Subject: Electric crawler chassis for our dealers

We build small carriers for nurseries, brickyards and farms, and sell them through dealers who add the bodywork. We now want a bare, skid-steered rubber-track chassis, about 100 a year. Dealers will mount their own deck and our control cabinet on it.

It must carry 500 kg, deck and cabinet included, at 1.2 km/h or better. Laden, it should turn on the spot on concrete and, for a few seconds, on firm soil. It must climb a 20-degree ramp, and stop and hold there by itself if supply or radio fails. Mean ground pressure, laden, should stay under 12 kPa.

To fit our trailers and the usual gateways, keep it within 2.75 m long, 1.5 m wide and 560 mm high, and under 850 kg.

Power comes through a trailing cable: 380 V three-phase, 4.4 kW of rated motor power in all. The cabinet exists. It weighs 60 kg and has two 3 kW inverters, each with a 220 V brake output, and a 16-pole plug, size 16B. It stands on four M8 bolts, 220 mm lengthwise by 290 mm across, 392 mm above the ground. The deck has four feet, 508 mm lengthwise by 580 mm across, seated 245 mm above the ground. Each foot takes two M12 bolts, 60 mm apart crosswise.

It works in rain, mud and loose stones and gets hosed down, so motors and wiring need IP55. Dealers must be able to tension and change a track, and remove a gearbox, with hand tools. The outer sides should be covered, in our green with our chevrons.

Works cost should stay below 7,000 US dollars, with little spent on tooling.

We saw, weld, fold, turn, mill and paint in house. Around us are laser cutters, iron, steel and aluminium foundries, forges, heat treaters, gear cutters, rubber and plastics moulders, and the usual bearing and drive dealers.

# The design

**How much track, and what it costs to turn**

I start at the brief's limits: 850 kg plus 500 kg is 13.2 kN. At 12 kPa that needs 1.10 m² of ground contact. Tracks 250 wide would have to be 2.21 m between axles; tracks 300 wide need 1.84 m.

Turning on the spot decides between them. Each track must pull about friction × weight × length / (4 × gauge). With a gauge of 1,020, friction of 0.6 on concrete and a 147 mm sprocket radius, the narrow track asks 632 N m per sprocket. A 300 track 2,058 long asks 589. The motors will give about 600, so I take the wide one: a stock belt of 60 links at 84 pitch, on 11-tooth sprockets. A special belt would need a mould, which the cost aim rules out. The extra length over 1.84 m is margin on ground pressure.

**Getting 600 N m into a 720 mm gap**

Two inverters mean one 2.2 kW motor per track, giving 14.5 N m at 1,450 rpm. Motors in line with the sprockets would be simplest. But a 380 motor and a 170 gearbox, twice, take 1,100, and even a chassis 1.5 m wide leaves only 900 between the tracks. Chains could shift the motors, but they would run in mud. So the motors lie lengthwise on right-angle gearboxes.

Helical-bevel boxes would waste less power, but the cost aim favours stock worm boxes, size 130, at an assumed 70% efficiency. At 60:1 the sprocket turns at 24 rpm, which is 1.34 km/h, with 14.5 × 60 × 0.7 = 609 N m. A ratio of 80:1 would fall to 1.0 km/h. From rest the worm gives perhaps 45%, so 14.5 × 2.2 × 60 × 0.45 = 860 N m at the motor's pull-out torque.

A spring-applied 30 N m brake in each motor holds 1,800 N m at the sprocket. That is the worst torque on the shaft: about 150 MPa across the 39.5 left under the keyway of its 45 end. I use 42CrMo4 there.

The shaft runs in two UCF210 units, one each side of the sprocket, so track pull stays off the gearbox. The gearbox rides on the shaft's inner end. A torque arm takes its reaction 247 mm away through a rubber bush, 7.3 kN at full brake torque, so a frame pulled by welding does not strain the shaft. The 16 mm cheeks that carry the bearings are open to the rear, and the shaft comes out with its sprocket on.

**A frame that stands on two corners**

The side beams are 80 x 60 x 5 tube. Two 80 x 60 x 4 cross members lie directly under the deck's feet, where static load hardly stresses them. The hard case is the laden chassis standing on opposite corners. With those two members alone, 6 kN × 1,029 / 508 puts 12.2 kN of shear on each. At a 470 lever and 18,700 mm³ that is 305 MPa, too close to S355's yield. A third member at the rear and a 40 x 50 tie at the front share the twist at long levers, and bring all four to roughly 150 MPa or less by estimate. The rear member sits lower and passes 10 under the motor flanges.

The cabinet stands on a rack of 40 mm square tube. Tube and laser-cut plate need no tooling at 100 a year.

**Rollers that clear the guide horns**

Twelve bottom rollers carry about 1 kN each. A spool between hanger plates would need two more plates per roller. I use a pair of 145 mm wheels on a live axle, straddling both beam and horns. The central housing bolts to pads on the beam and holds two sealed 6205 bearings. Rollers stand 266 apart, three and one-sixth pitches, so they cross the lugs one after another. Three of the same units, upside down, carry each top run.

Wheels, housings and idlers are sand-cast ductile iron: 3,600 wheels a year pay for a pattern but hardly for a die. The sprockets are cast in 42CrMo4 and hardened, because they drive steel cores in grit.

**Tension, and the stone that gets in**

Each idler sits in a fork whose tube slides in the beam's own bore, which saves a separate guide. But the bore is raw 70 x 50 tube with pieces welded along it, and a close fit would jam. The fork tube is therefore milled to 67 x 47, and four shims, picked after welding, leave 0.6 of play at the mouth. With the idler 20 forward, half the laden weight bends the tube by 6 kN × 261 / 13,000 mm³ = 120 MPa.

An M24 screw sets the tension. Driving backwards pulls on both runs round the idler: 2 × (4.1 + 2 kN of preload) = 12.2 kN. The screw bears on 15 disc springs, preloaded to an estimated 13.6 kN so that they stay still in normal reverse. They yield 10 mm for a stone and reach about 25.7 kN at their stop, below the 30.6 kN static rating of the two idler bearings. The idler can be drawn back 80 to change a track, and has 20 in reserve for wear.

**Wiring and covers**

The cabinet plugs into a 16-pole inlet on a sealed box between motors and rack. Each motor gets a screened power cable and a second cable for brake and thermal protector, led along a tray with drain notches at both ends. When supply or radio fails, the cabinet has to cut the brake coils, and the springs then apply both brakes. Green 4 mm plates cover the sides; their chevrons and rosette are decoration.

**Assembly and service**

The frame is welded, shimmed and painted. Then come springs and forks, idlers, rollers, shafts with sprockets, gearboxes, wiring and motors, and last the tracks and side plates. A gearbox comes off inboard once its motor, skid plate, end bolt and torque-arm bolt are out; the bearings and sprocket stay.

**Check against the brief**

- Size: met. 2,458 long, 1,330 wide over the screw heads, about 506 high, against 2,750, 1,500 and 560.
- Mass under 850 kg: met by estimate. I reckon 650 kg, but adding up the pieces gives nearer 735, so I use the larger figure for loads. To be weighed.
- Payload 500 kg: to be load-tested; the static sums for frame and fork stay well under yield, but weld fatigue and the side loads of turning must still be worked out.
- Ground pressure: met, 12.1 kN / 1.235 m² = 9.8 kPa on soil. On concrete only the lugs touch.
- Speed: met, 1.34 km/h at rated motor speed against 1.2.
- Turning: to be tested. It asks about 540 N m on concrete against 600 rated, which leaves only 60 for rolling drag, and about 720 on firm soil against 860 from rest. Before release, I must put in the drag and the gearbox maker's efficiencies; if the torque then falls short, helical-bevel boxes must replace the worm boxes.
- Ramp: each sprocket needs 12.1 kN × sin 20° / 2 × 0.147 m = 304 N m plus rolling drag, against 600 rated and 1,800 from the brake. Met for climbing and holding; stopping by itself on loss of supply or radio is to be tested with the cabinet.
- Supply: met, 380 V and 2 × 2.2 kW.
- Deck, cabinet and plug: met, with deck pads 508 x 580 at 245 high, cabinet holes 220 x 290 at 392, and a 16B inlet.
- IP55: motors are IP55 and the box IP65; the inlet with its plug in is to be tested.
- Hand-tool service: to be tested on a first track change and gearbox removal.
- Covers: met, by a green 2,290 x 252 plate with eight chevrons inside each belt's loop.
- Cost: not costed; the parts must be priced against the 7,000 dollars before any order. The stock belt, worm boxes, sawn tube and sand castings serve it.

Some weak spots stay open. The skid plates under the gearboxes stand only 49 above the lug tips, so deep ruts will rub them. Soft ground needs wide turns. The buyer has yet to be asked whether both suit his customers. A stone under the lower run beside an end wheel can still lift the belt onto the side plate's edge, so the plate must be cut back there. The tension screw's fatigue life under steering reversals is not worked out, and has to be before the first chassis is sold.

design.py (build123d, millimetres) builds the pieces and their assembly, and ends with product, the parts list, where each made piece names the folder of its shop programs. Its other words: bodies: what moves as one, the first standing still; joins: how the copies of a body hold; joints: a tree, each at 0 in the pose drawn; stops: copies that meet at the end of a range; couples: gears, screws, belts and cables; followers: pushed along until they touch; rolls: how it runs on the floor; springs: their two ends; cables: drawn only; order: each copy with the way it comes from, and how far; show: about six seconds of the product at work; along: threaded on before the wire is fixed; carries: the load of its use; yearly: how many are made in a year; spec: the ratings, loads, sizes and flows of such a product; drives: what moves each axis; tools: tool points with their payload. Part 1 of 3:

FILE: design.py
"""Electric rubber-track chassis: two tracks, each driven by a brake motor through a worm gearbox.

x runs toward the idlers (front), z is up. side = -1 is the right track, +1 the left.
"""
import math

from build123d import *


# ---- Track, 300 x 84 x 60. Heights are measured from the line through the end wheels' axes.
PITCH, LINKS, TEETH, TRACK_W = 84, 60, 11, 300
CORD_R = TEETH * PITCH / (2 * math.pi)
CENTRES = (LINKS - TEETH) * PITCH / 2
END_X, AXLE_Z, TRACK_Y = CENTRES / 2, 200, 510
PATH_R, PATH_W, BAND_R = 137, 190, 162  # roller path inside, band outside
EDGE_IN_R, EDGE_OUT_R = 143, 160
RECESS_W, RECESS_R = 28, 160
POCKET_W, POCKET_R, CORE_R, CORE_W = 38, 156, 130, 26  # tooth pockets and steel cores
WIDE_LUG = [(158, 48, 298), (166, 30, 296), (178, 19, 288), (AXLE_Z, 8, 270)]  # height, thickness, span
NARROW_LUG = [(158, 46, 236), (166, 29, 214), (178, 18, 184), (196, 8, 140)]
HORN = [(140, 36, 20, 42), (110, 18, 23, 34)]  # height, length, inner and outer flank

# ---- Frame
SHEET_T, PLATE_T, HEAVY_T, CHAMFER = 4, 12, 16, 1
BEAM = (80, 60, 4)  # tubes: width, height, wall; their corners have twice the wall as radius
TIE, RACK, ARM, SLIDE = (40, 50, 3), (40, 40, 2.5), (30, 30, 3), (70, 50, 6)
BEAM_W, BEAM_H = BEAM[:2]
SIDE_BEAM = (BEAM_W, BEAM_H, 5)  # its bore guides the fork
BEAM_REAR, BEAM_FRONT = -855, 788
BEAM_TOP = AXLE_Z + BEAM_H / 2
SPAN = 2 * TRACK_Y - BEAM_W
CROSS_X, TIE_X, VENT_D = 254, 762, 6
REAR_X, REAR_Z = -805, 165  # the rear cross member passes under the motors
REAR_SPAN = SPAN - 2 * HEAVY_T
RACK_T, RACK_REAR, RACK_FRONT, RACK_W, RACK_TOP = RACK[0], -220, 155, 330, 392
RACK_Y = (RACK_W - RACK_T) / 2
SILL_L, RAIL_L = 2 * CROSS_X + BEAM_W, RACK_FRONT - RACK_REAR - RACK_T
POST_L = RACK_TOP - BEAM_TOP - 2 * RACK_T
CABINET_HOLES = 220  # M8 through each rack rail
DECK_PAD, DECK_PAD_Y, DECK_BOLTS = (100, 50, 15), 290, 60  # two M12 in each pad for the deck's feet
CHEEK_HALF, CHEEK_L, CHEEK_NOSE, CHEEK_CORNER, CHEEK_BORE = 78, 274, 38, 22, 66
TUBE_PLAY = 1.2  # where a cut plate goes round a raw tube
CLEAR = {4: 4.5, 5: 5.5, 6: 6.6, 8: 9, 12: 13.5, 16: 17.5, 24: 26}  # clearance holes
COARSE = {4: 0.7, 5: 0.8, 6: 1, 8: 1.25, 10: 1.5, 12: 1.75, 14: 2, 16: 2, 20: 2.5, 24: 3}
LOCK_T, LOCK_WASHER = 3.4, {12: (13, 25.4), 14: (15.2, 30.7), 16: (17, 25.4)}  # DIN 25201 wedge-locking pairs: bore, outside

# ---- Side plate
SIDE_L, SIDE_H, SIDE_Y = 2290, 252, TRACK_Y + TRACK_W / 2
CHEVRON_FIRST, CHEVRON_STEP, CHEVRONS = 213, 236, 4
CHEVRON_L, CHEVRON_H, CHEVRON_BAR = 104, 118, 36
ROSETTE_R, ROSETTE_TOOTH = 47, 16
LENS_IN, LENS_TIP, LENS_OUT, LENS_L = 18, 25, 32, 32
SIDE_SCREW_X, SIDE_SCREW_Z = (-796, -22, 752), 80
STRIP_W, STRIP_T, STRIP_L = 40, 10, 190
ARM_L = TRACK_W / 2 - BEAM_W / 2 - SHEET_T - STRIP_T

# ---- Rollers
WHEEL_D, WHEEL_W, WHEEL_RIM, WHEEL_WEB, WHEEL_Y = 145, 40, 7, 8, 45
WHEEL_HUB_D, WHEEL_HUB_L, WHEEL_NOSE_D, WHEEL_EDGE, DISH_DRAFT = 48, 22, 35, 2, 5
ROLLERS = 6
ROLLER_STEP = 3 * PITCH + PITCH / ROLLERS  # so that the rollers of a side pass over the lugs one after another
TOP_ROLLER_X = (-485, 52, 485)  # they keep the top run off the side plate
SINK = 1  # the wheels press this far into the rubber
ROLLER_DROP = PATH_R + SINK - WHEEL_D / 2
B6205, B6207 = (25, 52, 15, 33.6), (35, 72, 17, 47)  # bore, outside, width, inner ring's outside
CLIP52, CLIP72 = (55, 2, 2.15, 4.7), (75, 2.5, 2.65, 6.4)  # DIN 472: groove, thickness, groove's width, ring's width
ROLLER_SEAL, IDLER_SEAL = (WHEEL_NOSE_D, B6205[1], 7), (*B6207[:2], 10)  # DIN 3760 AS: shaft, outside, width
ROLLER_SEATS = (B6205[0] + 0.01, B6205[1])  # the ring that turns is tight: k6 on the axle, H7 in the housing
IDLER_SEATS = (B6207[0] - 0.01, B6207[1] - 0.02)  # h6 on the axle, N7 in the hub
SLIP = 0.03  # play under a hub
RELIEF_W, RELIEF_DEEP = 2, 0.3  # run-out for the grinding wheel
ROLLER_COLLAR_D, ROLLER_COLLAR, ROLLER_END, ROLLER_THREAD, M20_WASHER = 31, 19, 98, 20, 3
UNDERCUT_D, UNDERCUT_W = 16.4, 5  # DIN 76 for M20
ROLLER_SEAT_END, ROLLER_NUT_Y = ROLLER_COLLAR + B6205[2], WHEEL_Y + WHEEL_HUB_L
BARREL_D, BARREL_L, FOOT_L, FOOT_W, FOOT_T, FOOT_BOLT_X = 66, 88, 144, 56, 14, 54
PAD_L, PAD_T, SPOT_D, CAST_STOCK, CAST_DRAFT = 40, 15, 28, 2.5, 1.5
FOOT_FACE = ROLLER_DROP - BEAM_H / 2 - PAD_T
FOOT_STEP = FOOT_BOLT_X - PAD_L / 2 - 2

# ---- Idler and tensioner
IDLER_RIM_W, IDLER_RIM_T, IDLER_WEB, IDLER_HUB_D, IDLER_HUB_L, IDLER_EDGE = 32, 14, 10, 96, 94, 3
IDLER_COLLAR_D, IDLER_COLLAR, IDLER_SHOULDER, IDLER_END, IDLER_THREAD_FROM = 43, 14, 50, 99, 60
IDLER_SEAT_END = IDLER_COLLAR + B6207[2]
IDLER_CLIPS = (IDLER_COLLAR - CLIP72[1], IDLER_SEAT_END)  # each bearing is pressed against one circlip and kept by another
COLLAR_PLAY, FORK_PLAY = 0.1, 0.3  # a side: between the axle's collar and a bearing, and between its shoulder and a fork arm
M24, M24_NUT, M24_THIN, M24_WASHER = 24, 21.5, 12, 4
TAKE_IN, RESERVE, SLIDE_L = 80, 20, 450  # drawn back to fit the track; left for stretch and wear
SLIDE_PLAY = 3  # in all, between the fork tube and the beam's raw bore: room for the tube's tolerance, its bow and the pull of the welds
SHIM_L, SHIM_W, SHIM_T = 56, 36, 1.2  # the thickness suits a bore of nominal size
CROWN_X, FORK_IN = BEAM_FRONT + TAKE_IN, IDLER_SHOULDER + FORK_PLAY
FORK_Y, SLIDE_X = FORK_IN + PLATE_T, CROWN_X - SLIDE_L / 2
FORK_H, FORK_NOSE, FORK_SLOT, FORK_LEAD, FORK_LEAD_ANGLE, CROWN_T, CROWN_HEAD = 70, 32, 25, 8, 15, 25, 26
STOP_X, STOP_D, STOP_SLOT_W, NIPPLE_X, NIPPLE_D = 565, 10, 14, 605, 6
STOP_SLOT = (STOP_X - STOP_D / 2 - RESERVE - SLIDE_X, STOP_X + STOP_D / 2 + TAKE_IN + 2 - SLIDE_X)  # from, to, along the fork tube
SCREW_UP, SCREW_L, LUG_X, LUG_T, LUG_SIDE, LUG_TOP, LUG_FLAT = 70, 240, 585, 20, 80, 106, 14
GUSSET_LOW, GUSSET_L, GUSSET_LAND = 15, 90, 8
# Recoil: the stack gives 13.6 kN as fitted, over the 12.2 kN of rated pull astern, and 25.7 kN at the stop, under the 30.6 kN that the idler's bearings bear.
DISC, DISCS, SPRING_L, RECOIL = (70, 40.5, 4, 5.6), 15, 74, 10  # DIN 2093: outside, bore, thickness, free height
SLEEVE_D, SLEEVE_BORE, SLEEVE_FLATS, SLEEVE_HEAD, SLEEVE_ENTRY, SLEEVE_PLAY = 40, 27, 50, 6, 3, 0.5
TAIL_D, TAIL_PITCH, TAIL_THREAD_L, SLEEVE_NUT = 35, 1.5, 20, (53, 11)  # shaft nut GUK M35 x 1.5: outside, height
SLEEVE_L = SPRING_L + LUG_T + SLEEVE_NUT[1] + 2 * TAIL_PITCH
SLEEVE_X = LUG_X + LUG_T + SPRING_L
ROCKER_D, ROCKER_R, ROCKER_H, BALL_BORE, CONE = 44, 32, 13, 25, (28, 37, 8)  # DIN 6319 C on D for M24; the cone's bore, mouth and height
NUT_X = SLEEVE_X + SLEEVE_HEAD + ROCKER_H  # both nuts lie behind the plate strip and the front tie, where a spanner swings free
NUT_RUN = CROWN_X - NUT_X - M24_NUT - 2 * M24_THIN

# ---- Drive
SPROCKET_TIP_R, SPROCKET_W, SPROCKET_HUB_D, SPROCKET_HUB_L = 155, 26, 95, 70
GAP_R, GAP_FLANK = 14, 30
SHAFT_D, STUB_D, STUB_L, SHAFT_END_Y = 50, 45, 145, 625
COLLAR_D, ROOT_R, STEP_AT, STEP_R = 60, 0.8, 4, 1.6  # the step down to the stub lies inside the spacer and takes no thrust
SPROCKET_GRIP = 0.05  # press fit: carries 2000 N m by friction, more than the brake's 1800
KEY_W, KEY_H, KEY_DEEP, KEY_HUB, SPROCKET_KEY_L, GEARBOX_KEY_L = 14, 9, 5.5, 3.8, 63, 125  # DIN 6885 A
UNIT_W, UNIT_BOLTS, UNIT_FOOT, UNIT_H, UNIT_RING = 143, 111, 16, 40, (62.5, 3, 54.6)  # UCF210; inner ring: outside, from, to
UNIT_Y, UNIT_SET_Z, UNIT_SET_D = BEAM_W / 2 + HEAVY_T, 46, 10  # the set screws are fine-pitch as sold
SPACER_D, SPACER_BORE = 60, 51
END_WASHER_D, END_WASHER_T, END_THREAD, END_THREAD_L, END_BOLT_L = 68, HEAVY_T, 16, 32, 70
MOTOR_Y, WORM_UP, FLANGE_X = 205, 130, 180  # worm gearbox size 130
BOX_HALF, BOX_W, BOX_TOP, BOX_DOWN, BOX_FACE, HOLLOW_HALF = 130, 144, 173, 140, 80, 85
FLANGE_D, FLANGE_T, SPIGOT_D, BOLT_CIRCLE = 250, 14, 180, 215  # IEC FF215, and the gearbox's side faces
RATIO, WORM_D = 60, 50
SHOULDER_Y = MOTOR_Y + HOLLOW_HALF
SHAFT_L = SHAFT_END_Y - SHOULDER_Y
SPROCKET_KEY_AT, GEARBOX_KEY_AT = TRACK_Y - SHOULDER_Y, -STUB_L / 2
COLLAR_FROM, COLLAR_TO = SPROCKET_KEY_AT - UNIT_Y - UNIT_RING[1], SPROCKET_KEY_AT - SPROCKET_HUB_L / 2
SPACER_L = SPROCKET_KEY_AT - UNIT_Y - UNIT_RING[2]
MOTOR_X, MOTOR_Z = -END_X + FLANGE_X, AXLE_Z + WORM_UP
MOTOR_SHAFT_D, MOTOR_SHAFT_L, MOTOR_L = 28, 60, 380  # IEC frame 100L
FINS_FROM, FINS_TO, FIN_R, YOKE_R, STATOR_R, ROTOR_R = 61, 248, 110, 88, 77.5, 49
COWL_FROM, COWL_R, COWL_END_R, COWL_SCREW_X, COWL_BEAD_X = 254, 114, 86, 274, 308
TBOX_X, TBOX_L, TBOX_W, TBOX_FLOOR, TBOX_RIM, TBOX_TOP = 156, 112, 108, 112, 164, 174
GLAND_X, GLAND_Z, GLAND_D = (142, 183), 147, 20
MOTOR_BEARING_X = (16, 248)  # 6206

# ---- Torque arm and skid plate
TORQUE_R, TORQUE_PILOT, TORQUE_Y = 125, SPIGOT_D + 0.4, MOTOR_Y + BOX_FACE + PLATE_T / 2
PIN_D, PIN_L, PIN_Z, EYE_R = 16, 55, 97, 32
EYE = (REAR_X + END_X, PIN_Z - AXLE_Z)  # under the rear cross member, 247 from the shaft
FIXTURE_HOLES = [(EYE[0] - 50, EYE[1]), (-BOLT_CIRCLE / 2, 0)]  # they hold the arm while its eye is bored
BUSH_D, BUSH_L, BUSH_SHELL, BUSH_GRIP, BUSH_CORE_D, BUSH_CORE_L = 44, 30, 1.5, 0.05, 26, 36
BRACKET_Y = TORQUE_Y + BUSH_CORE_L / 2 - MOTOR_Y  # the inner faces of a pair, from the middle of their gearbox
BRACKET_HALF, BRACKET_LOW, BRACKET_EAR, BRACKET_LAND = 80, 72, 22, 16
SKID_T, SKID_R, SKID_GAP, SKID_PLAY, SKID_REAR = 6, 14, 5, 0.2, -345
SKID_Z, SKID_HALF = AXLE_Z - BOX_DOWN - SKID_GAP - SKID_T, BRACKET_Y + HEAVY_T + SKID_PLAY + SKID_T
SKID_FLANGE, SKID_TAIL, SKID_BOLT_X, SKID_BOLT_Z = 80, 48, 60, 104
RAMP_ANGLE, RAMP_L, RAMP_HALF = 40, (60, 105), 100  # rear and front ramp

# ---- Wiring
TRAY_W, TRAY_H, TRAY_Z, TRAY_BEND_R = 150, 28, 181, 4
TRAY_FROM, TRAY_TO = REAR_X + BEAM_W / 2, -CROSS_X - BEAM_W / 2
DRAIN_D, DRAIN_Y = 20, 45  # half-round notches in both ends of the tray's floor
JBOX_X, JBOX_L, JBOX_W, JBOX_H, JBOX_WALL, JBOX_LID = -385, 160, 130, 62, 4, 8
JBOX_Z, JBOX_SCREW_X, JBOX_GLAND_Z, JBOX_GLAND_Y = TRAY_Z + SHEET_T, (-58, 58), 30, (-39, -13, 13, 39)
JBOX_CORNER = [(i * (JBOX_L / 2 - 8), j * (JBOX_W / 2 - 8)) for i in (-1, 1) for j in (-1, 1)]
RAIL_X, RAIL_SCREW_Y, RAIL_Z, SOCKET_X, EARTH_AT = -22, 51, 10, 42, (22, -42)
SOCKET_SCREWS = [(i * 16, j * 51.5) for i in (-1, 1) for j in (-1, 1)]  # 16B bulkhead housing, holes 103 x 32
POWER_D, SIGNAL_D, SADDLE_SCREW, SADDLE_FOOT, SADDLE_THREAD = 9.5, 7, 20, 4, 4
TRAY_SADDLE_X, TRAY_SADDLE_Y = -575, 30
CLIP_T, CLIP_W, CLIP_X, CLIP_SCREW = 1, 12, (-14, -23.5), 3  # power and signal cable, from the right motor's upper inboard cowl screw
EARTH_SEAL_T, M6_NUT, RING_T, RING_L = 1, 5.2, 0.8, 15
RING_Z = JBOX_WALL + EARTH_SEAL_T + M6_NUT

TOP = (Align.CENTER, Align.CENTER, Align.MAX)
BOTTOM = (Align.CENTER, Align.CENTER, Align.MIN)


# ---------------------------------------------------------------- sketches that several pieces use
def outline(points, plane=Plane.XY, radii=None):
    """A closed polygon; radii rounds corners by their index."""
    with BuildSketch() as s:
        with BuildLine():
            Polyline(*points, close=True)
        make_face()
        for index, radius in (radii or {}).items():
            fillet(s.vertices().sort_by_distance((*points[index], 0))[0], radius)
    return plane * s.sketch


def section(points, radii=None):
    """Half section (radius, z) of a round piece."""
    return outline(points, Plane.XZ, radii)


def both_ways(half):
    """The whole section of a piece that is the same on both sides of z = 0."""
    return half + [(r, -z) for r, z in reversed(half) if z]


def ring(bore, outside, z0, z1, edge=0):
    a, b = bore / 2, outside / 2
    if not edge:
        return section([(a, z0), (b, z0), (b, z1), (a, z1)])
    return section([(a + edge, z0), (b - edge, z0), (b, z0 + edge), (b, z1 - edge), (b - edge, z1), (a + edge, z1), (a, z1 - edge), (a, z0 + edge)])


def bearing_bore(size, clip, grooves, half):
    """A bore through a hub, with lead-ins and circlip grooves that start so far from its middle."""
    r, floor = size / 2, clip[0] / 2
    notches = [point for z in reversed(grooves) for point in ((r, z + clip[2]), (floor, z + clip[2]), (floor, z), (r, z))]
    return section(both_ways([(0, half), (r + CHAMFER, half), (r, half - CHAMFER), *notches]))


def on_circle(diameter, count=4, start=45):
    return [(diameter / 2 * math.cos(a), diameter / 2 * math.sin(a)) for a in (math.radians(start + 360 * k / count) for k in range(count))]


def tube(size, length, vent=False):
    """Rectangular tube along x. A tube that is welded shut has a vent in its -z wall."""
    width, height, wall = size
    with BuildPart() as p:
        with BuildSketch(Plane.YZ):
            RectangleRounded(width, height, 2 * wall)
            RectangleRounded(width - 2 * wall, height - 2 * wall, wall, mode=Mode.SUBTRACT)
        extrude(amount=length / 2, both=True)
        if vent:
            Cylinder(VENT_D / 2, height, align=TOP, mode=Mode.SUBTRACT)
    return p.part


# ---------------------------------------------------------------- frame
BEAM_X = (BEAM_REAR + BEAM_FRONT) / 2
BEAM_TAPS = [(STOP_X - BEAM_X, 1, STOP_D), (NIPPLE_X - BEAM_X, -1, NIPPLE_D)]  # along the beam, side wall, thread


def make_side_beam():
    """Tube with its inner seam scarfed, since the fork slides in it; tapped for the fork's stop screw and grease nipple."""
    with BuildPart() as p:
        add(tube(SIDE_BEAM, BEAM_FRONT - BEAM_REAR))
        for x, wall, size in BEAM_TAPS:
            with Locations(Location((x, 0, 0), (-90 * wall, 0, 0))):
                Cylinder(size / 2, BEAM_W, align=BOTTOM, mode=Mode.SUBTRACT)
    return p.part


def make_cross_member():
    return tube(BEAM, SPAN, vent=True)


def make_rear_cross_member():
    return tube(BEAM, REAR_SPAN, vent=True)


def make_deck_pad():
    with BuildPart() as p:
        Box(*DECK_PAD)
        with GridLocations(DECK_BOLTS, 0, 2, 1):
            Hole(12 / 2)
    return p.part


def make_front_tie():
    return tube(TIE, SPAN, vent=True)


def make_rack_sill():
    return tube(RACK, SILL_L)


def make_rack_post():
    return tube(RACK, POST_L, vent=True)


def make_rack_rail():
    with BuildPart() as p:
        add(tube(RACK, RAIL_L))
        with GridLocations(CABINET_HOLES, 0, 2, 1):
            Hole(CLEAR[8] / 2)
    return p.part


def make_rack_back():
    return tube(RACK, RACK_W)


def make_plate_arm():
    return tube(ARM, ARM_L)


def make_rear_plate_arm():
    return tube(ARM, ARM_L - HEAVY_T)


def make_plate_strip():
    with BuildPart() as p:
        Box(STRIP_L, STRIP_W, STRIP_T)
        with GridLocations(2 * SIDE_SCREW_Z, 0, 2, 1):
            Hole(8 / 2)
        Hole(VENT_D / 2)
    return p.part


def make_roller_pad():
    with BuildPart() as p:
        Box(FOOT_W, PAD_L, PAD_T)
        Hole(12 / 2)
    return p.part


def make_drive_cheek():
    """Open to the rear, so that the shaft goes in and comes out with its sprocket on."""
    a, knee, slot = CHEEK_HALF, END_X + BEAM_REAR, CHEEK_BORE / 2
    corners = [(-a, -a), (CHEEK_L, -a), (CHEEK_L, CHEEK_NOSE), (knee, CHEEK_NOSE), (a, a), (-a, a), (-a, slot), (0, slot), (0, -slot), (-a, -slot)]
    with BuildPart() as p:
        extrude(outline(corners, radii={0: CHEEK_CORNER, 1: 6, 2: 6, 3: 40, 4: 20, 5: CHEEK_CORNER, 6: 6, 9: 6}), HEAVY_T)
        Hole(CHEEK_BORE / 2)
        with GridLocations(UNIT_BOLTS, UNIT_BOLTS, 2, 2):
            Hole(14 / 2)
    return p.part


BRACKET_TAPS = [(0, PIN_Z - REAR_Z, PIN_D), *[(k * SKID_BOLT_X, SKID_BOLT_Z - REAR_Z, 12) for k in (-1, 1)]]


def make_gearbox_bracket():
    """Hangs under the rear cross member. A pair, welded on a gauge, carries a skid plate, and the outer one anchors the torque arm."""
    notch, under, low = (BEAM_W + TUBE_PLAY) / 2, -BEAM_H / 2, BRACKET_LOW - REAR_Z
    half = [(BRACKET_HALF, low), (BRACKET_HALF, under), (notch + BRACKET_LAND, BRACKET_EAR), (notch, BRACKET_EAR), (notch, under)]
    with BuildPart() as p:
        extrude(outline(half + [(-x, y) for x, y in reversed(half)], radii={0: 8, 1: 20, 2: 6, 4: 8, 5: 8, 7: 6, 8: 20, 9: 8}), HEAVY_T)
        for x, y, size in BRACKET_TAPS:
            with Locations((x, y)):
                Hole(size / 2)
    return p.part


def make_torque_arm():
    """The gearbox rides on the shaft alone; this arm takes its reaction into a rubber bush, which follows the frame's weld tolerance."""
    x, y = EYE
    knee = x - BEAM_W / 2 - EYE_R
    with BuildPart() as p:
        with BuildSketch():
            Circle(TORQUE_R)
            add(outline([(0, -TORQUE_R), (x, y - EYE_R), (x, y + EYE_R), (knee, y + EYE_R), (TORQUE_R - 10, 0), (0, 0)], radii={3: 40}))
            with Locations(EYE):
                Circle(EYE_R)
        extrude(amount=PLATE_T)
        Hole(TORQUE_PILOT / 2)
        with Locations(*on_circle(BOLT_CIRCLE)):
            Hole(CLEAR[12] / 2)
        with Locations(EYE):
            Hole(BUSH_D / 2)
        with Locations(*FIXTURE_HOLES):
            Hole(CLEAR[6] / 2)
    return p.part


RAMP_FROM = (SKID_REAR - SKID_T, BRACKET_HALF + SKID_T)


def make_skid_plate():
    """A channel under the gearbox with a ramp at each end; x = 0 lies under the rear cross member."""
    a, t, r, h = SKID_HALF, SKID_T, SKID_R, SKID_FLANGE
    channel = [(-a, h), (-a, 0), (a, 0), (a, h), (a - t, h), (a - t, t), (t - a, t), (t - a, h)]
    with BuildPart() as p:
        extrude(outline(channel, Plane.YZ.offset(SKID_REAR), {1: r + t, 2: r + t, 5: r, 6: r}), BRACKET_HALF - SKID_REAR, dir=(1, 0, 0))
        extrude(outline([(SKID_REAR, SKID_TAIL), (-BRACKET_HALF, h), (SKID_REAR, h)], Plane.XZ), a, both=True, mode=Mode.SUBTRACT)
        for way, x, length in zip((-1, 1), RAMP_FROM, RAMP_L):
            with BuildSketch(Plane.XZ):
                with BuildLine():
                    tips = []
                    for z, radius in ((0, r + t), (t, r)):
                        floor = Line((x - way * t, z), (x, z))
                        bend = JernArc(floor @ 1, floor % 1, radius, way * RAMP_ANGLE)
                        tips.append(Line(bend @ 1, bend @ 1 + (bend % 1) * length) @ 1)
                    Line(*tips)
                    Line((x - way * t, 0), (x - way * t, t))
                make_face()
            extrude(amount=RAMP_HALF, both=True)
        with Locations(*[Location((k * SKID_BOLT_X, 0, SKID_BOLT_Z - SKID_Z), (90, 0, 0)) for k in (-1, 1)]):
            Hole(CLEAR[12] / 2)
    return p.part


def make_tension_lug():
    """Stands on the beam between two gussets. The floor of its counterbore ends the recoil."""
    half = [(BEAM_W / 2, BEAM_H / 2), (BEAM_W / 2, LUG_SIDE), (LUG_FLAT, LUG_TOP)]
    with BuildPart() as p:
        extrude(outline(half + [(-x, y) for x, y in reversed(half)], radii={2: 15, 3: 15}), LUG_T)
        with Locations((0, SCREW_UP, LUG_T)):
            CounterBoreHole((TAIL_D + SLEEVE_PLAY) / 2, (SLEEVE_D + SLEEVE_PLAY) / 2, SLEEVE_ENTRY + RECOIL)
    return p.part


def make_lug_gusset():
    """Leads the lug's thrust into a side wall of the beam."""
    corners = [(-GUSSET_LAND, GUSSET_LOW), (GUSSET_L, GUSSET_LOW), (GUSSET_L, BEAM_H / 2 + GUSSET_LAND), (LUG_T + GUSSET_LAND, LUG_SIDE), (-GUSSET_LAND, LUG_SIDE)]
    with BuildPart() as p:
        extrude(outline(corners, radii={2: 6, 3: 10, 4: 4}), PLATE_T)
    return p.part


TRAY_SADDLE_HOLES = [(TRAY_SADDLE_X, s * TRAY_SADDLE_Y + k * SADDLE_SCREW) for s in (-1, 1) for k in (-1, 1)]
TRAY_BOX_HOLES = [(JBOX_X + x, 0) for x in JBOX_SCREW_X] + [(JBOX_X + EARTH_AT[0], EARTH_AT[1])]
TRAY_DRAINS = [(x, s * DRAIN_Y) for x in (TRAY_FROM, TRAY_TO) for s in (-1, 1)]


def make_cable_tray():
    """A cross member shuts each end; water leaves by the notches there, which the welds leave open."""
    a, t, r = TRAY_W / 2, SHEET_T, TRAY_BEND_R
    corners = [(-a, TRAY_H), (-a, 0), (a, 0), (a, TRAY_H), (a - t, TRAY_H), (a - t, t), (t - a, t), (t - a, TRAY_H)]
    with BuildPart() as p:
        extrude(outline(corners, Plane.YZ.offset(TRAY_FROM), {1: r + t, 2: r + t, 5: r, 6: r}), TRAY_TO - TRAY_FROM, dir=(1, 0, 0))
        with Locations(*TRAY_BOX_HOLES):
            Hole(CLEAR[6] / 2)
        with Locations(*TRAY_SADDLE_HOLES):
            Hole(SADDLE_THREAD / 2)
        with Locations(*TRAY_DRAINS):
            Hole(DRAIN_D / 2)
    return p.part


def make_side_plate():
    back, h = CHEVRON_L - CHEVRON_BAR, CHEVRON_H / 2
    chevron = outline([(0, 0), (-back, h), (-CHEVRON_L, h), (-CHEVRON_BAR, 0), (-CHEVRON_L, -h), (-back, -h)])
    with BuildSketch() as lens:
        with BuildLine():
            for crown in (LENS_IN, LENS_OUT):
                ThreePointArc((LENS_TIP, -LENS_L / 2), (crown, 0), (LENS_TIP, LENS_L / 2))
        make_face()
    with BuildPart() as p:
        with BuildSketch():
            SlotOverall(SIDE_L, SIDE_H)
            for k in range(CHEVRONS):
                with PolarLocations(CHEVRON_FIRST + k * CHEVRON_STEP, 2):
                    add(chevron, mode=Mode.SUBTRACT)
            with PolarLocations(ROSETTE_R, 8):
                Rectangle(ROSETTE_TOOTH, ROSETTE_TOOTH, mode=Mode.SUBTRACT)
            for k in range(4):
                add(lens.sketch, rotation=90 * k, mode=Mode.SUBTRACT)
            with Locations(*[(x, k * SIDE_SCREW_Z) for x in SIDE_SCREW_X for k in (-1, 1)]):
                Circle(CLEAR[8] / 2, mode=Mode.SUBTRACT)
        extrude(amount=SHEET_T)
    return p.part


# ---------------------------------------------------------------- rollers
def wheel_dish(top):
    """The cast hollow of a roller wheel, from the rim round to the hub."""
    lean = math.tan(math.radians(DISH_DRAFT))
    rim, hub = WHEEL_D / 2 - WHEEL_RIM, WHEEL_HUB_D / 2
    return [(rim + lean * (top[0] - WHEEL_W), top[0]), (rim - lean * (WHEEL_W - WHEEL_WEB), WHEEL_WEB),
            (hub + lean * (WHEEL_HUB_L - WHEEL_WEB), WHEEL_WEB), (hub - lean * (top[1] - WHEEL_HUB_L), top[1])]


def make_roller_wheel():
    """The seal runs on its nose, and its face closes the housing to a gap of 1."""
    r, bore, nose, c = WHEEL_D / 2, B6205[0] / 2, ROLLER_SEAT_END - WHEEL_Y, CHAMFER / 2
    points = [*wheel_dish((WHEEL_W, WHEEL_HUB_L)), (bore + c, WHEEL_HUB_L), (bore, WHEEL_HUB_L - c), (bore, nose + c), (bore + c, nose),
              (WHEEL_NOSE_D / 2 - CHAMFER, nose), (WHEEL_NOSE_D / 2, nose + CHAMFER), (WHEEL_NOSE_D / 2, 0), (r - WHEEL_EDGE, 0), (r, WHEEL_EDGE), (r, WHEEL_W - WHEEL_EDGE), (r - WHEEL_EDGE, WHEEL_W)]
    with BuildPart() as p:
        revolve(section(points, {1: 6, 2: 6, 10: 1}), Axis.Z)
    return p.part


def axle_seat(size, collar_d, collar):
    """From the middle of an axle over its collar onto the bearing's seat."""
    r, c = size / 2, CHAMFER / 2
    return [(collar_d / 2, collar - c), (collar_d / 2 - c, collar), (r - RELIEF_DEEP, collar), (r - RELIEF_DEEP, collar + RELIEF_W), (r, collar + RELIEF_W)]


def make_roller_axle():
    seat, hub, m = ROLLER_SEATS[0] / 2, (B6205[0] - SLIP) / 2, ROLLER_THREAD / 2
    step, lead = ROLLER_NUT_Y - UNDERCUT_W, 2 * CHAMFER
    half = [*axle_seat(ROLLER_SEATS[0], ROLLER_COLLAR_D, ROLLER_COLLAR), (seat, ROLLER_SEAT_END), (hub, ROLLER_SEAT_END), (hub, step - CHAMFER), (hub - CHAMFER, step),
            (UNDERCUT_D / 2, step), (UNDERCUT_D / 2, ROLLER_NUT_Y), (m, ROLLER_NUT_Y), (m, ROLLER_END - lead), (m - lead, ROLLER_END), (0, ROLLER_END)]
    with BuildPart() as p:
        revolve(section(both_ways(half)), Axis.Z)
    return p.part


def housing_casting(stock=0):
    """The roller housing as it leaves the sand, parted across the middle of its barrel."""
    top, under = FOOT_FACE + CAST_STOCK, FOOT_FACE - FOOT_T - 1.5
    with BuildPart() as p:
        with BuildSketch() as s:
            Circle(BARREL_D / 2)
            with Locations((0, (top + under) / 2)):
                RectangleRounded(FOOT_L + 2 * CAST_STOCK, top - under, 2)
            fillet([v for v in s.vertices() if abs(v.X) < BARREL_D / 2 and min(abs(v.Y - under), abs(v.Y - top)) < 0.01], 5)
        extrude(amount=FOOT_W / 2, taper=CAST_DRAFT, both=True)
        end = BARREL_L / 2 + stock
        revolve(section(both_ways([(BARREL_D / 2, 0), (BARREL_D / 2 - end * math.tan(math.radians(CAST_DRAFT)), end), (0, end)])), Axis.Z)
    return p.part


def make_roller_housing():
    with BuildPart() as p:
        add(housing_casting())
        Box(FOOT_L, 2 * BARREL_D, BARREL_L, mode=Mode.INTERSECT)
        revolve(bearing_bore(ROLLER_SEATS[1], CLIP52, [ROLLER_SEAT_END], BARREL_L / 2), Axis.Z, mode=Mode.SUBTRACT)
        with Locations(*[(k * (FOOT_STEP + FOOT_L / 2), FOOT_FACE + FOOT_T / 2) for k in (-1, 1)]):
            Box(FOOT_L, FOOT_T, BARREL_L, mode=Mode.SUBTRACT)
        with Locations(*[Location((k * FOOT_BOLT_X, FOOT_FACE - FOOT_T, 0), (90, 0, 0)) for k in (-1, 1)]):
            Cylinder(CLEAR[12] / 2, 3 * FOOT_T, mode=Mode.SUBTRACT)
            Cylinder(SPOT_D / 2, FOOT_T, align=BOTTOM, mode=Mode.SUBTRACT)
    return p.part


# ---------------------------------------------------------------- idler and fork
def idler_face(stock=0):
    """The cast side of the idler, from the rim over the web to the end of the hub."""
    lean = math.tan(math.radians(DISH_DRAFT))
    rim, web, hub, end = IDLER_RIM_W / 2, IDLER_WEB / 2, IDLER_HUB_D / 2, IDLER_HUB_L / 2
    inside = CORE_R - IDLER_RIM_T
    return [(inside, rim), (inside - lean * (rim - web), web), (hub + lean * (end - web), web), (hub - lean * stock, end + stock)]


def make_idler():
    rim = IDLER_RIM_W / 2
    points = both_ways([(CORE_R, rim - IDLER_EDGE), (CORE_R - IDLER_EDGE, rim), *idler_face(), (0, IDLER_HUB_L / 2)])
    with BuildPart() as p:
        revolve(section(points, {3: 5, 4: 8, -5: 8, -4: 5}), Axis.Z)
        revolve(bearing_bore(IDLER_SEATS[1], CLIP72, IDLER_CLIPS, IDLER_HUB_L / 2), Axis.Z, mode=Mode.SUBTRACT)
    return p.part


def make_idler_axle():
    seat, step, lead = IDLER_SEATS[0] / 2, IDLER_SHOULDER, 2 * CHAMFER
    half = [*axle_seat(IDLER_SEATS[0], IDLER_COLLAR_D, IDLER_COLLAR - COLLAR_PLAY), (seat, step - CHAMFER), (seat - CHAMFER, step), (M24 / 2, step),
            (M24 / 2, IDLER_END - lead), (M24 / 2 - lead, IDLER_END), (0, IDLER_END)]
    with BuildPart() as p:
        revolve(section(both_ways(half)), Axis.Z)
    return p.part


def make_fork_tube():
    """Milled on four faces to pass clear through the welded beam. It bears only at its tail and on the shims in the beam's mouth,
    which carry the idler's ground and side loads; the slot's flanks stay off the stop screw."""
    rear, front = STOP_SLOT
    with BuildPart() as p:
        add(tube(SLIDE, SLIDE_L))
        Box(SLIDE_L, SLIDE[0] - SLIDE_PLAY, SLIDE[1] - SLIDE_PLAY, mode=Mode.INTERSECT)
        with BuildSketch(Plane.XZ):
            with Locations(((rear + front) / 2, 0)):
                SlotOverall(front - rear, STOP_SLOT_W)
        extrude(amount=-SLIDE[0], mode=Mode.SUBTRACT)
    return p.part


def make_slide_shim():
    """Four line the mouth of a beam and keep the fork from rolling. Once the frame is welded, they are picked from sheet of 0.5 to 2.5
    to leave the fork 0.5 to 0.7 of play in all, over its whole travel."""
    with BuildPart() as p:
        Box(SHIM_L, SHIM_W, SHIM_T, align=BOTTOM)
    return p.part


def make_fork_crown():
    low, head = FORK_H / 2, SCREW_UP + CROWN_HEAD
    half = [(FORK_IN, -low), (FORK_IN, low + PLATE_T), (CROWN_HEAD, head)]
    with BuildPart() as p:
        extrude(outline(half + [(-x, y) for x, y in reversed(half)], radii={2: 15, 3: 15}), CROWN_T)
        with Locations((0, SCREW_UP)):
            Hole(M24 / 2)
    return p.part


def make_spring_sleeve():
    """Carries the disc springs, with z = 0 on their seat. The tension screw floats in its bore, and the tension nut rocks on its head, so that the screw is only pushed."""
    r, tail, bore, step, c = SLEEVE_D / 2, TAIL_D / 2, SLEEVE_BORE / 2, -SPRING_L - SLEEVE_ENTRY, CHAMFER
    with BuildPart() as p:
        with BuildSketch():
            RegularPolygon(SLEEVE_FLATS / 2, 6, major_radius=False)
        extrude(amount=SLEEVE_HEAD)
        revolve(section([(0, 0), (r, 0), (r, step + c / 2), (r - c / 2, step), (tail, step), (tail, c - SLEEVE_L), (tail - c, -SLEEVE_L), (0, -SLEEVE_L)]), Axis.Z)
        Hole(bore)
    return p.part


def make_fork_arm():
    """The track's pull keeps the axle at the bottom of the open slot. The inner face, z = 0, is bevelled to lead the axle's shoulder in."""
    back, h, slot = CROWN_X - END_X, FORK_H / 2, FORK_SLOT / 2
    lead = 2 * CHAMFER
    half = [(back, h), (FORK_NOSE, h), (FORK_NOSE, slot + lead), (FORK_NOSE - lead, slot), (slot - M24 / 2, slot)]
    with BuildPart() as p:
        extrude(outline(half + [(x, -y) for x, y in reversed(half)], radii={1: 15, 8: 15}), PLATE_T, dir=(0, 0, 1))
        with Locations((slot - M24 / 2, 0)):
            Hole(slot)
        bevel = [(FORK_NOSE - FORK_LEAD, 0), (FORK_NOSE, 0), (FORK_NOSE, FORK_LEAD * math.tan(math.radians(FORK_LEAD_ANGLE)))]
        extrude(outline(bevel, Plane.XZ), h, both=True, mode=Mode.SUBTRACT)
    return p.part


# ---------------------------------------------------------------- drive
def sprocket_casting(stock=0):
    """A round seat for each steel core of the track, with flanks that open toward the tips."""
    flank, seat = math.radians(GAP_FLANK), CORE_R + GAP_R
    x, y = seat - GAP_R * math.sin(flank), GAP_R * math.cos(flank)
    far = (x + 2 * GAP_R * math.cos(flank), y + 2 * GAP_R * math.sin(flank))
    with BuildSketch() as gap:
        with BuildLine():
            ThreePointArc((x, -y), (CORE_R, 0), (x, y))
            Polyline((x, y), far, (far[0], -far[1]), (x, -y))
        make_face()
    lean, end, side = math.tan(math.radians(DISH_DRAFT)), SPROCKET_HUB_L / 2, SPROCKET_W / 2
    hub, tip = SPROCKET_HUB_D / 2, SPROCKET_TIP_R + CAST_STOCK
    root = hub + lean * (end - side)
    with BuildPart() as p:
        with BuildSketch() as s:
            Circle(tip)
            for k in range(TEETH):
                add(gap.sketch, rotation=180 + 360 * k / TEETH, mode=Mode.SUBTRACT)
            fillet([v for v in s.vertices() if math.hypot(v.X, v.Y) > tip - 0.01 and abs(v.Y) > 0.01], 12)
        extrude(amount=side, taper=CAST_DRAFT, both=True)
        points = both_ways([(root + 20, side), (root, side), (hub - lean * stock, end + stock), (0, end + stock)])
        revolve(section(points, {1: 8, -2: 8}), Axis.Z)
    return p.part


def make_sprocket():
    r, end = SHAFT_D / 2, SPROCKET_HUB_L / 2
    with BuildPart() as p:
        add(sprocket_casting())
        Cylinder(SPROCKET_TIP_R, SPROCKET_HUB_L, mode=Mode.INTERSECT)
        revolve(section(both_ways([(0, end), (r + CHAMFER, end), (r, end - CHAMFER)])), Axis.Z, mode=Mode.SUBTRACT)
        Box(r + KEY_HUB, KEY_W, SPROCKET_HUB_L, align=(Align.MIN, Align.CENTER, Align.CENTER), mode=Mode.SUBTRACT)
    return p.part


KEYWAYS = [(SHAFT_D, SPROCKET_KEY_AT, SPROCKET_KEY_L), (STUB_D, GEARBOX_KEY_AT, GEARBOX_KEY_L)]  # shaft, middle, length
END_HOLE_L = END_THREAD_L + 4 * COARSE[END_THREAD]


def make_drive_shaft():
    """z = 0 is the outer face of the gearbox's hollow shaft. The end bolt clamps hollow shaft, spacer and inner bearing against one side of the collar,
    and the sprocket is pressed against the other; the outer bearing finds its own place."""
    big, seat, stub, c, m = (SHAFT_D - SLIP) / 2, (SHAFT_D + SPROCKET_GRIP) / 2, (STUB_D - SLIP) / 2, CHAMFER, END_THREAD / 2
    core, thread_end, hole_end = m - COARSE[END_THREAD] / 2, END_THREAD_L - STUB_L, END_HOLE_L - STUB_L
    collar, seat_end = COLLAR_D / 2, COLLAR_TO + SPROCKET_HUB_L
    points = [(m, -STUB_L), (stub - c, -STUB_L), (stub, c - STUB_L), (stub, STEP_AT), (big - c / 2, STEP_AT), (big, STEP_AT + c / 2),
              (big, COLLAR_FROM), (collar - c / 2, COLLAR_FROM), (collar, COLLAR_FROM + c / 2), (collar, COLLAR_TO - c / 2), (collar - c / 2, COLLAR_TO), (seat, COLLAR_TO),
              (seat, seat_end), (big, seat_end), (big, SHAFT_L - c), (big - c, SHAFT_L), (0, SHAFT_L),
              (0, hole_end + core * math.tan(math.radians(20))), (core, hole_end), (core, thread_end), (m, thread_end)]
    with BuildPart() as p:
        revolve(section(points, {3: STEP_R, 6: ROOT_R, 11: ROOT_R}), Axis.Z)
        for d, at, length in KEYWAYS:
            with BuildSketch(Plane.YZ.offset(d / 2 - KEY_DEEP)):
                with Locations((0, at)):
                    SlotOverall(length, KEY_W, rotation=90)
            extrude(amount=KEY_H, mode=Mode.SUBTRACT)
    return p.part


def make_spacer():
    with BuildPart() as p:
        revolve(ring(SPACER_BORE, SPACER_D, 0, SPACER_L, CHAMFER / 2), Axis.Z)
    return p.part


def make_end_washer():
    with BuildPart() as p:
        Cylinder(END_WASHER_D / 2, END_WASHER_T, align=BOTTOM)
        Hole(CLEAR[END_THREAD] / 2)
    return p.part


# ---------------------------------------------------------------- bought: track
def link_place(k):
    """Link k of the track, counted forward from the middle of the top run; its z points outward."""
    run = (k * PITCH + END_X) % (LINKS * PITCH / 2)
    turn = math.degrees(max(run - CENTRES, 0) / CORD_R)
    half = (k * PITCH + END_X) // (LINKS * PITCH / 2)
    return Rot(0, 180 * half, 0) * Location((min(run, CENTRES) - END_X, 0, 0), (0, turn, 0))


def track_link(lug):
    """A tread lug, the steel core under it and the core's two guide horns."""
    with BuildPart() as p:
        for height, thick, span in lug:
            with BuildSketch(Plane.XY.offset(height)):
                Rectangle(thick, span)
        loft(ruled=True)
        with BuildSketch(Plane.XZ):
            with Locations((0, CORE_R + CORE_W / 2)):
                Circle(CORE_W / 2)
                Rectangle(CORE_W, RECESS_R - CORE_R - CORE_W / 2, align=(Align.CENTER, Align.MIN))
        extrude(amount=POCKET_W / 2 + 6, both=True)
        for k in (-1, 1):
            for height, length, inner, outer in HORN:
                with BuildSketch(Plane.XY.offset(height)):
                    with Locations((0, k * (inner + outer) / 2)):
                        Rectangle(length, outer - inner)
            loft(ruled=True)
    return p.part


def make_track():
    half = [(POCKET_W / 2, POCKET_R), (POCKET_W / 2, PATH_R), (PATH_W / 2, PATH_R), (TRACK_W / 2, EDGE_IN_R), (TRACK_W / 2, EDGE_OUT_R),
            (TRACK_W / 2 - 12, BAND_R), (RECESS_W / 2 + 1, BAND_R), (RECESS_W / 2, RECESS_R)]
    band = outline(half + [(-y, z) for y, z in reversed(half)], Plane.YZ.offset(END_X))
    links = [track_link(NARROW_LUG), track_link(WIDE_LUG)]
    with BuildPart() as run:
        extrude(band, CENTRES, dir=(-1, 0, 0))
        revolve(band, Axis((END_X, 0, 0), (0, 1, 0)), 180)
    with BuildPart() as p:
        add([run.part, Rot(0, 180, 0) * run.part])
        add([link_place(k) * links[k % 2] for k in range(LINKS)])
    return p.part


# ---------------------------------------------------------------- bought: worm gearbox, origin on its output axis
WORM_AXIS = Axis((0, 0, WORM_UP), (1, 0, 0))
WORM_BEARINGS = [(35, 72, -112, 17), (45, 72, 104, 15)]  # bore, outside, from, width
HOLLOW_D, OUTPUT_BEARING, OUTPUT_SEAL = 70, (110, 42, 62), (90, 70, 80)  # outside, from, to
BREATHER_X, COVER_X, COVER_L, COVER_RIB, NECK_X = 88, 12, 120, 32, 140
BOX_RECESS, PLUG_X, PLUG_Z, FOOT_HOLES = 14, 66, 138, (216, 104)


def along_x(points, z=0, radii=None):
    """Half section (x, radius) about an axis parallel to x at height z."""
    return outline([(x, z + r) for x, r in points], Plane.XZ, radii)

def make_gearbox_housing():
    wheel_room = WORM_UP - WORM_D / 2 + 9
    with BuildPart() as p:
        with BuildSketch(Plane.XZ):
            with Locations((0, (BOX_TOP - BOX_DOWN) / 2)):
                RectangleRounded(2 * BOX_HALF, BOX_TOP + BOX_DOWN, 12)
        extrude(amount=BOX_W / 2, both=True)
        for k in (-1, 1):  # recessed sides
            with BuildSketch(Plane.XZ.offset(k * BOX_W / 2)):
                with Locations((0, (BOX_TOP - BOX_DOWN) / 2)):
                    RectangleRounded(2 * BOX_HALF - 20, BOX_TOP + BOX_DOWN - 20, 8)
                with Locations((0, WORM_UP + 20)):
                    with GridLocations(44, 0, 5, 1):
                        Rectangle(6, 80, mode=Mode.SUBTRACT)
            extrude(amount=BOX_RECESS, both=True, mode=Mode.SUBTRACT)
        for x in (-BOX_HALF, BOX_HALF):  # hollows between the feet
            with Locations((x, 0, -30)):
                Box(28, BOX_W - 60, 170, mode=Mode.SUBTRACT)
        Cylinder(FLANGE_D / 2 - 2, 2 * BOX_FACE, rotation=(90, 0, 0))
        Cylinder(SPIGOT_D / 2, 2 * HOLLOW_HALF - 2, rotation=(90, 0, 0))
        revolve(along_x([(-BOX_HALF - 4, 0), (-BOX_HALF - 4, 38), (-BOX_HALF, 38), (-BOX_HALF, 42), (NECK_X, 42), (NECK_X, 0)], WORM_UP), WORM_AXIS)
        Cylinder(wheel_room, 2 * OUTPUT_BEARING[1] - 8, rotation=(90, 0, 0), mode=Mode.SUBTRACT)
        Cylinder(OUTPUT_BEARING[0] / 2, 2 * OUTPUT_BEARING[2], rotation=(90, 0, 0), mode=Mode.SUBTRACT)
        Cylinder(OUTPUT_SEAL[0] / 2, 2 * HOLLOW_HALF, rotation=(90, 0, 0), mode=Mode.SUBTRACT)
        (_, bore, rear, _), (_, _, front, width) = WORM_BEARINGS
        revolve(along_x([(rear - 8, 0), (rear - 8, 30), (rear, 30), (rear, bore / 2), (front + width, bore / 2), (front + width, 31), (NECK_X, 31), (NECK_X, 0)], WORM_UP),
                WORM_AXIS, mode=Mode.SUBTRACT)
        with Locations(*[Location((x, k * BOX_FACE, z), (-90 * k, 0, 0)) for x, z in on_circle(BOLT_CIRCLE) for k in (-1, 1)]):
            Cylinder(12 / 2, 24, align=TOP, mode=Mode.SUBTRACT)
        with Locations((BREATHER_X, 0, BOX_TOP)):
            Cylinder(6, 16, align=TOP, mode=Mode.SUBTRACT)
        with Locations(Location((PLUG_X, 0, PLUG_Z), (90, 0, 0))):  # oil level plug
            Cylinder(6, BOX_W, align=BOTTOM, mode=Mode.SUBTRACT)
        with Locations((0, 0, BOX_TOP)):  # unused fixing holes of the top face
            with GridLocations(*FOOT_HOLES, 2, 2):
                Cylinder(5, 16, align=TOP, mode=Mode.SUBTRACT)
        with Locations((COVER_X, 0, BOX_TOP)):  # inspection opening over the worm
            Box(COVER_L - 36, 40, BOX_TOP - WORM_UP, align=TOP, mode=Mode.SUBTRACT)
    return p.part


def make_gearbox_cover():
    with BuildPart() as p:
        with BuildSketch() as s:
            Rectangle(COVER_L, BOX_W - 16)
            with GridLocations(COVER_RIB, BOX_W - 22, 4, 2):
                Circle(11)
        extrude(amount=4)
        with BuildSketch(Plane.XY.offset(4)):
            with GridLocations(COVER_RIB, 0, 4, 1):
                SlotOverall(BOX_W - 8, 16, rotation=90)
        extrude(amount=3, taper=40)
    return p.part


def make_input_flange():
    back = FLANGE_X - FLANGE_T
    with BuildPart() as p:
        revolve(along_x([(NECK_X, 31), (NECK_X, 46), (back - 10, 50), (back, 88), (back, FLANGE_D / 2), (FLANGE_X, FLANGE_D / 2), (FLANGE_X, SPIGOT_D / 2),
                         (FLANGE_X - 5, SPIGOT_D / 2), (FLANGE_X - 5, 70), (back, 31)], WORM_UP), WORM_AXIS)
        with Locations(*[Location((FLANGE_X, y, WORM_UP + z), (0, 90, 0)) for y, z in on_circle(BOLT_CIRCLE)]):
            Cylinder(12 / 2, FLANGE_T, align=TOP, mode=Mode.SUBTRACT)
    return p.part


def make_worm():
    (tail, _, rear, width), (head, _, front, _) = WORM_BEARINGS
    mouth, bottom = FLANGE_X - 6, FLANGE_X - MOTOR_SHAFT_L - 2
    with BuildPart() as p:  # thread drawn as its pitch cylinder
        revolve(along_x([(rear - 2, 0), (rear - 2, tail / 2), (rear + width, tail / 2), (rear + width, 20), (-48, 20), (-45, WORM_D / 2), (45, WORM_D / 2), (48, 20),
                         (front - 8, 20), (front - 4, 25), (front, 25), (front, head / 2), (mouth, head / 2), (mouth, MOTOR_SHAFT_D / 2), (bottom, MOTOR_SHAFT_D / 2), (bottom, 0)], WORM_UP), WORM_AXIS)
        with Locations((bottom, 0, WORM_UP)):
            Box(mouth - bottom, 8, MOTOR_SHAFT_D / 2 + 3.3, align=(Align.MIN, Align.CENTER, Align.MIN), mode=Mode.SUBTRACT)
    return p.part


def make_worm_wheel():
    """Bronze rim on its hollow output shaft, about z."""
    rim = WORM_UP - WORM_D / 2
    half = [(rim + 4, 20), (rim - 18, 20), (rim - 22, 8), (48, 8), (42, OUTPUT_BEARING[1]), (HOLLOW_D / 2, OUTPUT_BEARING[1]), (HOLLOW_D / 2, HOLLOW_HALF),
            (STUB_D / 2 + CHAMFER, HOLLOW_HALF), (STUB_D / 2, HOLLOW_HALF - CHAMFER)]
    with BuildPart() as p:  # teeth drawn as their throat
        revolve(section(both_ways(half)), Axis.Z)
        Torus(WORM_UP, WORM_D / 2 + 0.5, mode=Mode.SUBTRACT)
        Box(STUB_D / 2 + KEY_HUB, KEY_W, 2 * HOLLOW_HALF, align=(Align.MIN, Align.CENTER, Align.CENTER), mode=Mode.SUBTRACT)
    return p.part


def plain_ring(bore, outside, z0, z1, edge=0):
    with BuildPart() as p:
        revolve(ring(bore, outside, z0, z1, edge), Axis.Z)
    return p.part


def lip_seal(shaft, outside, z0, z1):
    """DIN 3760 A, open toward the oil at z0; its lip is drawn as free, smaller than the shaft."""
    r, rim, lip = shaft / 2, outside / 2 + 0.15, z0 + 2.5
    with BuildPart() as p:
        revolve(section([(rim, z0), (rim, z1), (r + 0.5, z1), (r + 0.5, lip + 2.5), (r - 1, lip), (r + 0.5, z0 + 1), (r + 3.5, z0 + 1), (r + 3.5, z1 - 2.5),
                         (rim - 2.5, z1 - 2.5), (rim - 2.5, z0)]), Axis.Z)
    return p.part


def dirt_seal(shaft, outside, width):
    """Double-lip seal, its sprung lip toward the dirt at z = width; both lips are drawn free, smaller than the shaft."""
    r, rim, w = shaft / 2, outside / 2 + 0.1, width
    with BuildPart() as p:
        revolve(section([(rim - 0.6, 0), (rim, 0.8), (rim, w), (rim - 2, w), (rim - 2, 2), (r + 3, 2), (r + 3, w - 0.5), (r + 0.6, w - 0.5), (r - 0.4, w - 2),
                         (r + 1, w - 4), (r + 1, 1.6), (r - 0.2, 0.6), (r + 0.6, 0)]), Axis.Z)
    return p.part


def make_oil_plug():
    with BuildPart() as p:
        Cylinder(6, 10, align=TOP)
        Cylinder(10, 3, align=BOTTOM)
        with BuildSketch():
            RegularPolygon(14 / 2, 6, major_radius=False)
        extrude(amount=11)
    return p.part


def make_breather():
    with BuildPart() as p:
        Cylinder(6, 7, align=TOP)
        with BuildSketch():
            RegularPolygon(17 / 2, 6, major_radius=False)
        extrude(amount=6)
        revolve(section([(0, 6), (5, 6), (5, 9), (11, 9), (11, 13), (7, 16), (0, 16)]), Axis.Z)
    return p.part


# ---------------------------------------------------------------- bought: brake motor, origin on its flange face
SHIELD_TO = MOTOR_BEARING_X[1] + 18
SHIELD_BOLT_R, SHIELD_LUG_X = 100, (FINS_FROM + 1, FINS_TO - 16)
STACK = (100, 210)  # laminations
COWL_SCREWS = [Rot(45 + 90 * k, 0, 0) * Pos(COWL_SCREW_X, 0, COWL_R) for k in range(4)]


def make_motor_frame():
    with BuildPart() as p:
        revolve(along_x([(-4, 0), (-4, SPIGOT_D / 2), (0, SPIGOT_D / 2), (0, FLANGE_D / 2), (FLANGE_T - 2, FLANGE_D / 2), (FLANGE_T, FLANGE_D / 2 - 2), (FLANGE_T, 84), (30, 82), (FINS_FROM - 12, YOKE_R + 4),
                         (FINS_FROM, YOKE_R + 4), (FINS_FROM, YOKE_R), (FINS_TO, YOKE_R), (FINS_TO, YOKE_R + 4), (SHIELD_TO, YOKE_R + 4), (SHIELD_TO, 0)]), Axis.X)
        with BuildSketch(Plane.YZ.offset(FINS_FROM + 3)):  # level fins at the sides, upright ones above and below
            with GridLocations(0, 15, 1, 9):
                Rectangle(2 * FIN_R, 4)
            with GridLocations(15, 0, 9, 1):
                Rectangle(4, 2 * FIN_R)
            with Locations(*on_circle(2 * YOKE_R + 8)):
                Circle(8)
            Circle(FIN_R, mode=Mode.INTERSECT)
            Circle(YOKE_R - 1)
        extrude(amount=FINS_TO - FINS_FROM - 6)
        with BuildSketch(Plane.YZ.offset(FLANGE_T)):  # ribs of the flange shield
            with PolarLocations(YOKE_R, 4):
                Rectangle(28, 10)
        extrude(amount=FINS_FROM - FLANGE_T)
        revolve(along_x([(FINS_FROM - 2, YOKE_R + 3), (FINS_FROM - 2, FIN_R), (FINS_FROM - 1, FIN_R), (FINS_FROM - 1, YOKE_R + 3)]), Axis.X, mode=Mode.SUBTRACT)  # seam
        for x in SHIELD_LUG_X:  # lugs and bolt heads of the two end shields
            with BuildSketch(Plane.YZ.offset(x)):
                with Locations(*on_circle(2 * SHIELD_BOLT_R)):
                    Circle(9)
            extrude(amount=20)
        with BuildSketch(Plane.YZ.offset(SHIELD_LUG_X[0])):
            with Locations(*on_circle(2 * SHIELD_BOLT_R)):
                RegularPolygon(13 / 2, 6, major_radius=False)
        extrude(amount=-5.5)
        with BuildSketch(Plane.YZ.offset(COWL_FROM + 4)):  # lugs for the cowl
            with PolarLocations(YOKE_R + 14, 4, 45):
                Rectangle(26, 14)
            Circle(COWL_R - 1.5, mode=Mode.INTERSECT)
        extrude(amount=26)
        with BuildSketch(Plane.XY.offset(YOKE_R - 14)):  # terminal box on its neck
            with Locations((TBOX_X, 0)):
                RectangleRounded(TBOX_L - 20, TBOX_W - 24, 8)
        extrude(amount=TBOX_FLOOR - YOKE_R + 14)
        with BuildSketch(Plane.XY.offset(TBOX_FLOOR)):
            with Locations((TBOX_X, 0)):
                RectangleRounded(TBOX_L - 4, TBOX_W - 4, 8)
        extrude(amount=TBOX_RIM - TBOX_FLOOR)
        with BuildSketch(Plane.XY.offset(TBOX_FLOOR + 4)):
            with Locations((TBOX_X, 0)):
                RectangleRounded(TBOX_L - 14, TBOX_W - 16, 4)
        extrude(amount=TBOX_RIM, mode=Mode.SUBTRACT)
        front, rear = MOTOR_BEARING_X
        revolve(along_x([(-4, 0), (-4, 15.5), (front, 15.5), (front, 31), (front + 16, 31), (front + 20, 60), (FINS_FROM - 6, STATOR_R), (rear - 4, STATOR_R), (rear - 4, 31),
                         (rear + 16, 31), (rear + 16, 15.5), (SHIELD_TO, 15.5), (SHIELD_TO, 0)]), Axis.X, mode=Mode.SUBTRACT)
        with Locations(*[Location((0, y, z), (0, 90, 0)) for y, z in on_circle(BOLT_CIRCLE)]):
            Cylinder(15 / 2, FLANGE_T, align=BOTTOM, mode=Mode.SUBTRACT)
        with Locations(*[(x, -TBOX_W / 2, GLAND_Z) for x in GLAND_X]):
            Cylinder(GLAND_D / 2, TBOX_W / 2, rotation=(90, 0, 0), mode=Mode.SUBTRACT)
        with Locations(*COWL_SCREWS):
            Cylinder(6 / 2, 16, align=TOP, mode=Mode.SUBTRACT)
    return p.part


def make_motor_stator():
    a, b = STACK
    with BuildPart() as p:
        revolve(along_x([(a, ROTOR_R), (a, 53), (a - 30, 53), (a - 30, 72), (a, 72), (a, STATOR_R), (b, STATOR_R), (b, 72), (b + 30, 72), (b + 30, 53), (b, 53), (b, ROTOR_R)],
                        radii={2: 8, 3: 8, 8: 8, 9: 8}), Axis.X)
    return p.part


def make_motor_rotor():
    """Keyed shaft, cage, brake disc and fan."""
    (a, b), r, disc, fan = STACK, ROTOR_R - 0.4, SHIELD_TO + 0.3, MOTOR_L - 54
    front, rear = MOTOR_BEARING_X
    with BuildPart() as p:
        revolve(along_x([(-MOTOR_SHAFT_L, 0), (-MOTOR_SHAFT_L, MOTOR_SHAFT_D / 2 - 1), (1 - MOTOR_SHAFT_L, MOTOR_SHAFT_D / 2), (-5, MOTOR_SHAFT_D / 2), (-5, 15), (front + 16, 15), (front + 16, 19),
                         (a - 10, 19), (a - 10, r - 3), (a, r), (b, r), (b + 10, r - 3), (b + 10, 19), (rear, 19), (rear, 15), (disc, 15), (disc, 62), (disc + 8, 62), (disc + 8, 14),
                         (fan, 14), (fan, 88), (fan + 3, 88), (fan + 8, 24), (fan + 36, 22), (fan + 36, 0)]), Axis.X)
        with Locations((4 - MOTOR_SHAFT_L, 0, 0)):
            Box(48, 8, MOTOR_SHAFT_D / 2 + 3, align=(Align.MIN, Align.CENTER, Align.MIN))
        with BuildSketch(Plane.YZ.offset(fan + 2)):
            with PolarLocations(53, 9):
                Rectangle(68, 3)
        extrude(amount=28)
    return p.part


def make_motor_brake():
    """Magnet, springs and armature on a ring that bridges the disc."""
    a = SHIELD_TO
    with BuildPart() as p:
        revolve(along_x([(a, 66), (a, 76), (a + 50, 76), (a + 54, 72), (a + 54, 22), (a + 8.6, 22), (a + 8.6, 66)]), Axis.X)
    return p.part


def make_fan_cowl():
    bend, t = MOTOR_L - 32, 1.5
    with BuildPart() as p:
        revolve(along_x([(COWL_FROM, COWL_R - t), (COWL_FROM, COWL_R), (bend, COWL_R), (MOTOR_L, COWL_END_R), (MOTOR_L, COWL_END_R - 12), (MOTOR_L - 4, COWL_END_R - 16), (MOTOR_L - 4, 0),
                         (MOTOR_L - 4 - t, 0), (MOTOR_L - 4 - t, COWL_END_R - 15), (MOTOR_L - t, COWL_END_R - 11), (MOTOR_L - t, COWL_END_R - 1), (bend - 0.5, COWL_R - t)], radii={2: 30, 11: 29}), Axis.X)
        x = COWL_BEAD_X  # rolled bead
        revolve(along_x([(x - 6, COWL_R - t), (x - 6, COWL_R), (x - 2, COWL_R + t), (x + 2, COWL_R + t), (x + 6, COWL_R), (x + 6, COWL_R - t)]), Axis.X)
        revolve(along_x([(x - 6, COWL_R - t), (x - 2, COWL_R), (x + 2, COWL_R), (x + 6, COWL_R - t)]), Axis.X, mode=Mode.SUBTRACT)
        with BuildSketch(Plane.YZ.offset(MOTOR_L)):  # grille
            for r in range(66, 20, -11):
                Circle(r)
                Circle(r - 8, mode=Mode.SUBTRACT)
            for k in range(4):
                Rectangle(2 * COWL_END_R, 4, rotation=45 * k, mode=Mode.SUBTRACT)
        extrude(amount=-8, mode=Mode.SUBTRACT)
        with Locations(*COWL_SCREWS):
            Cylinder(CLEAR[6] / 2, 4 * t, mode=Mode.SUBTRACT)
    return p.part
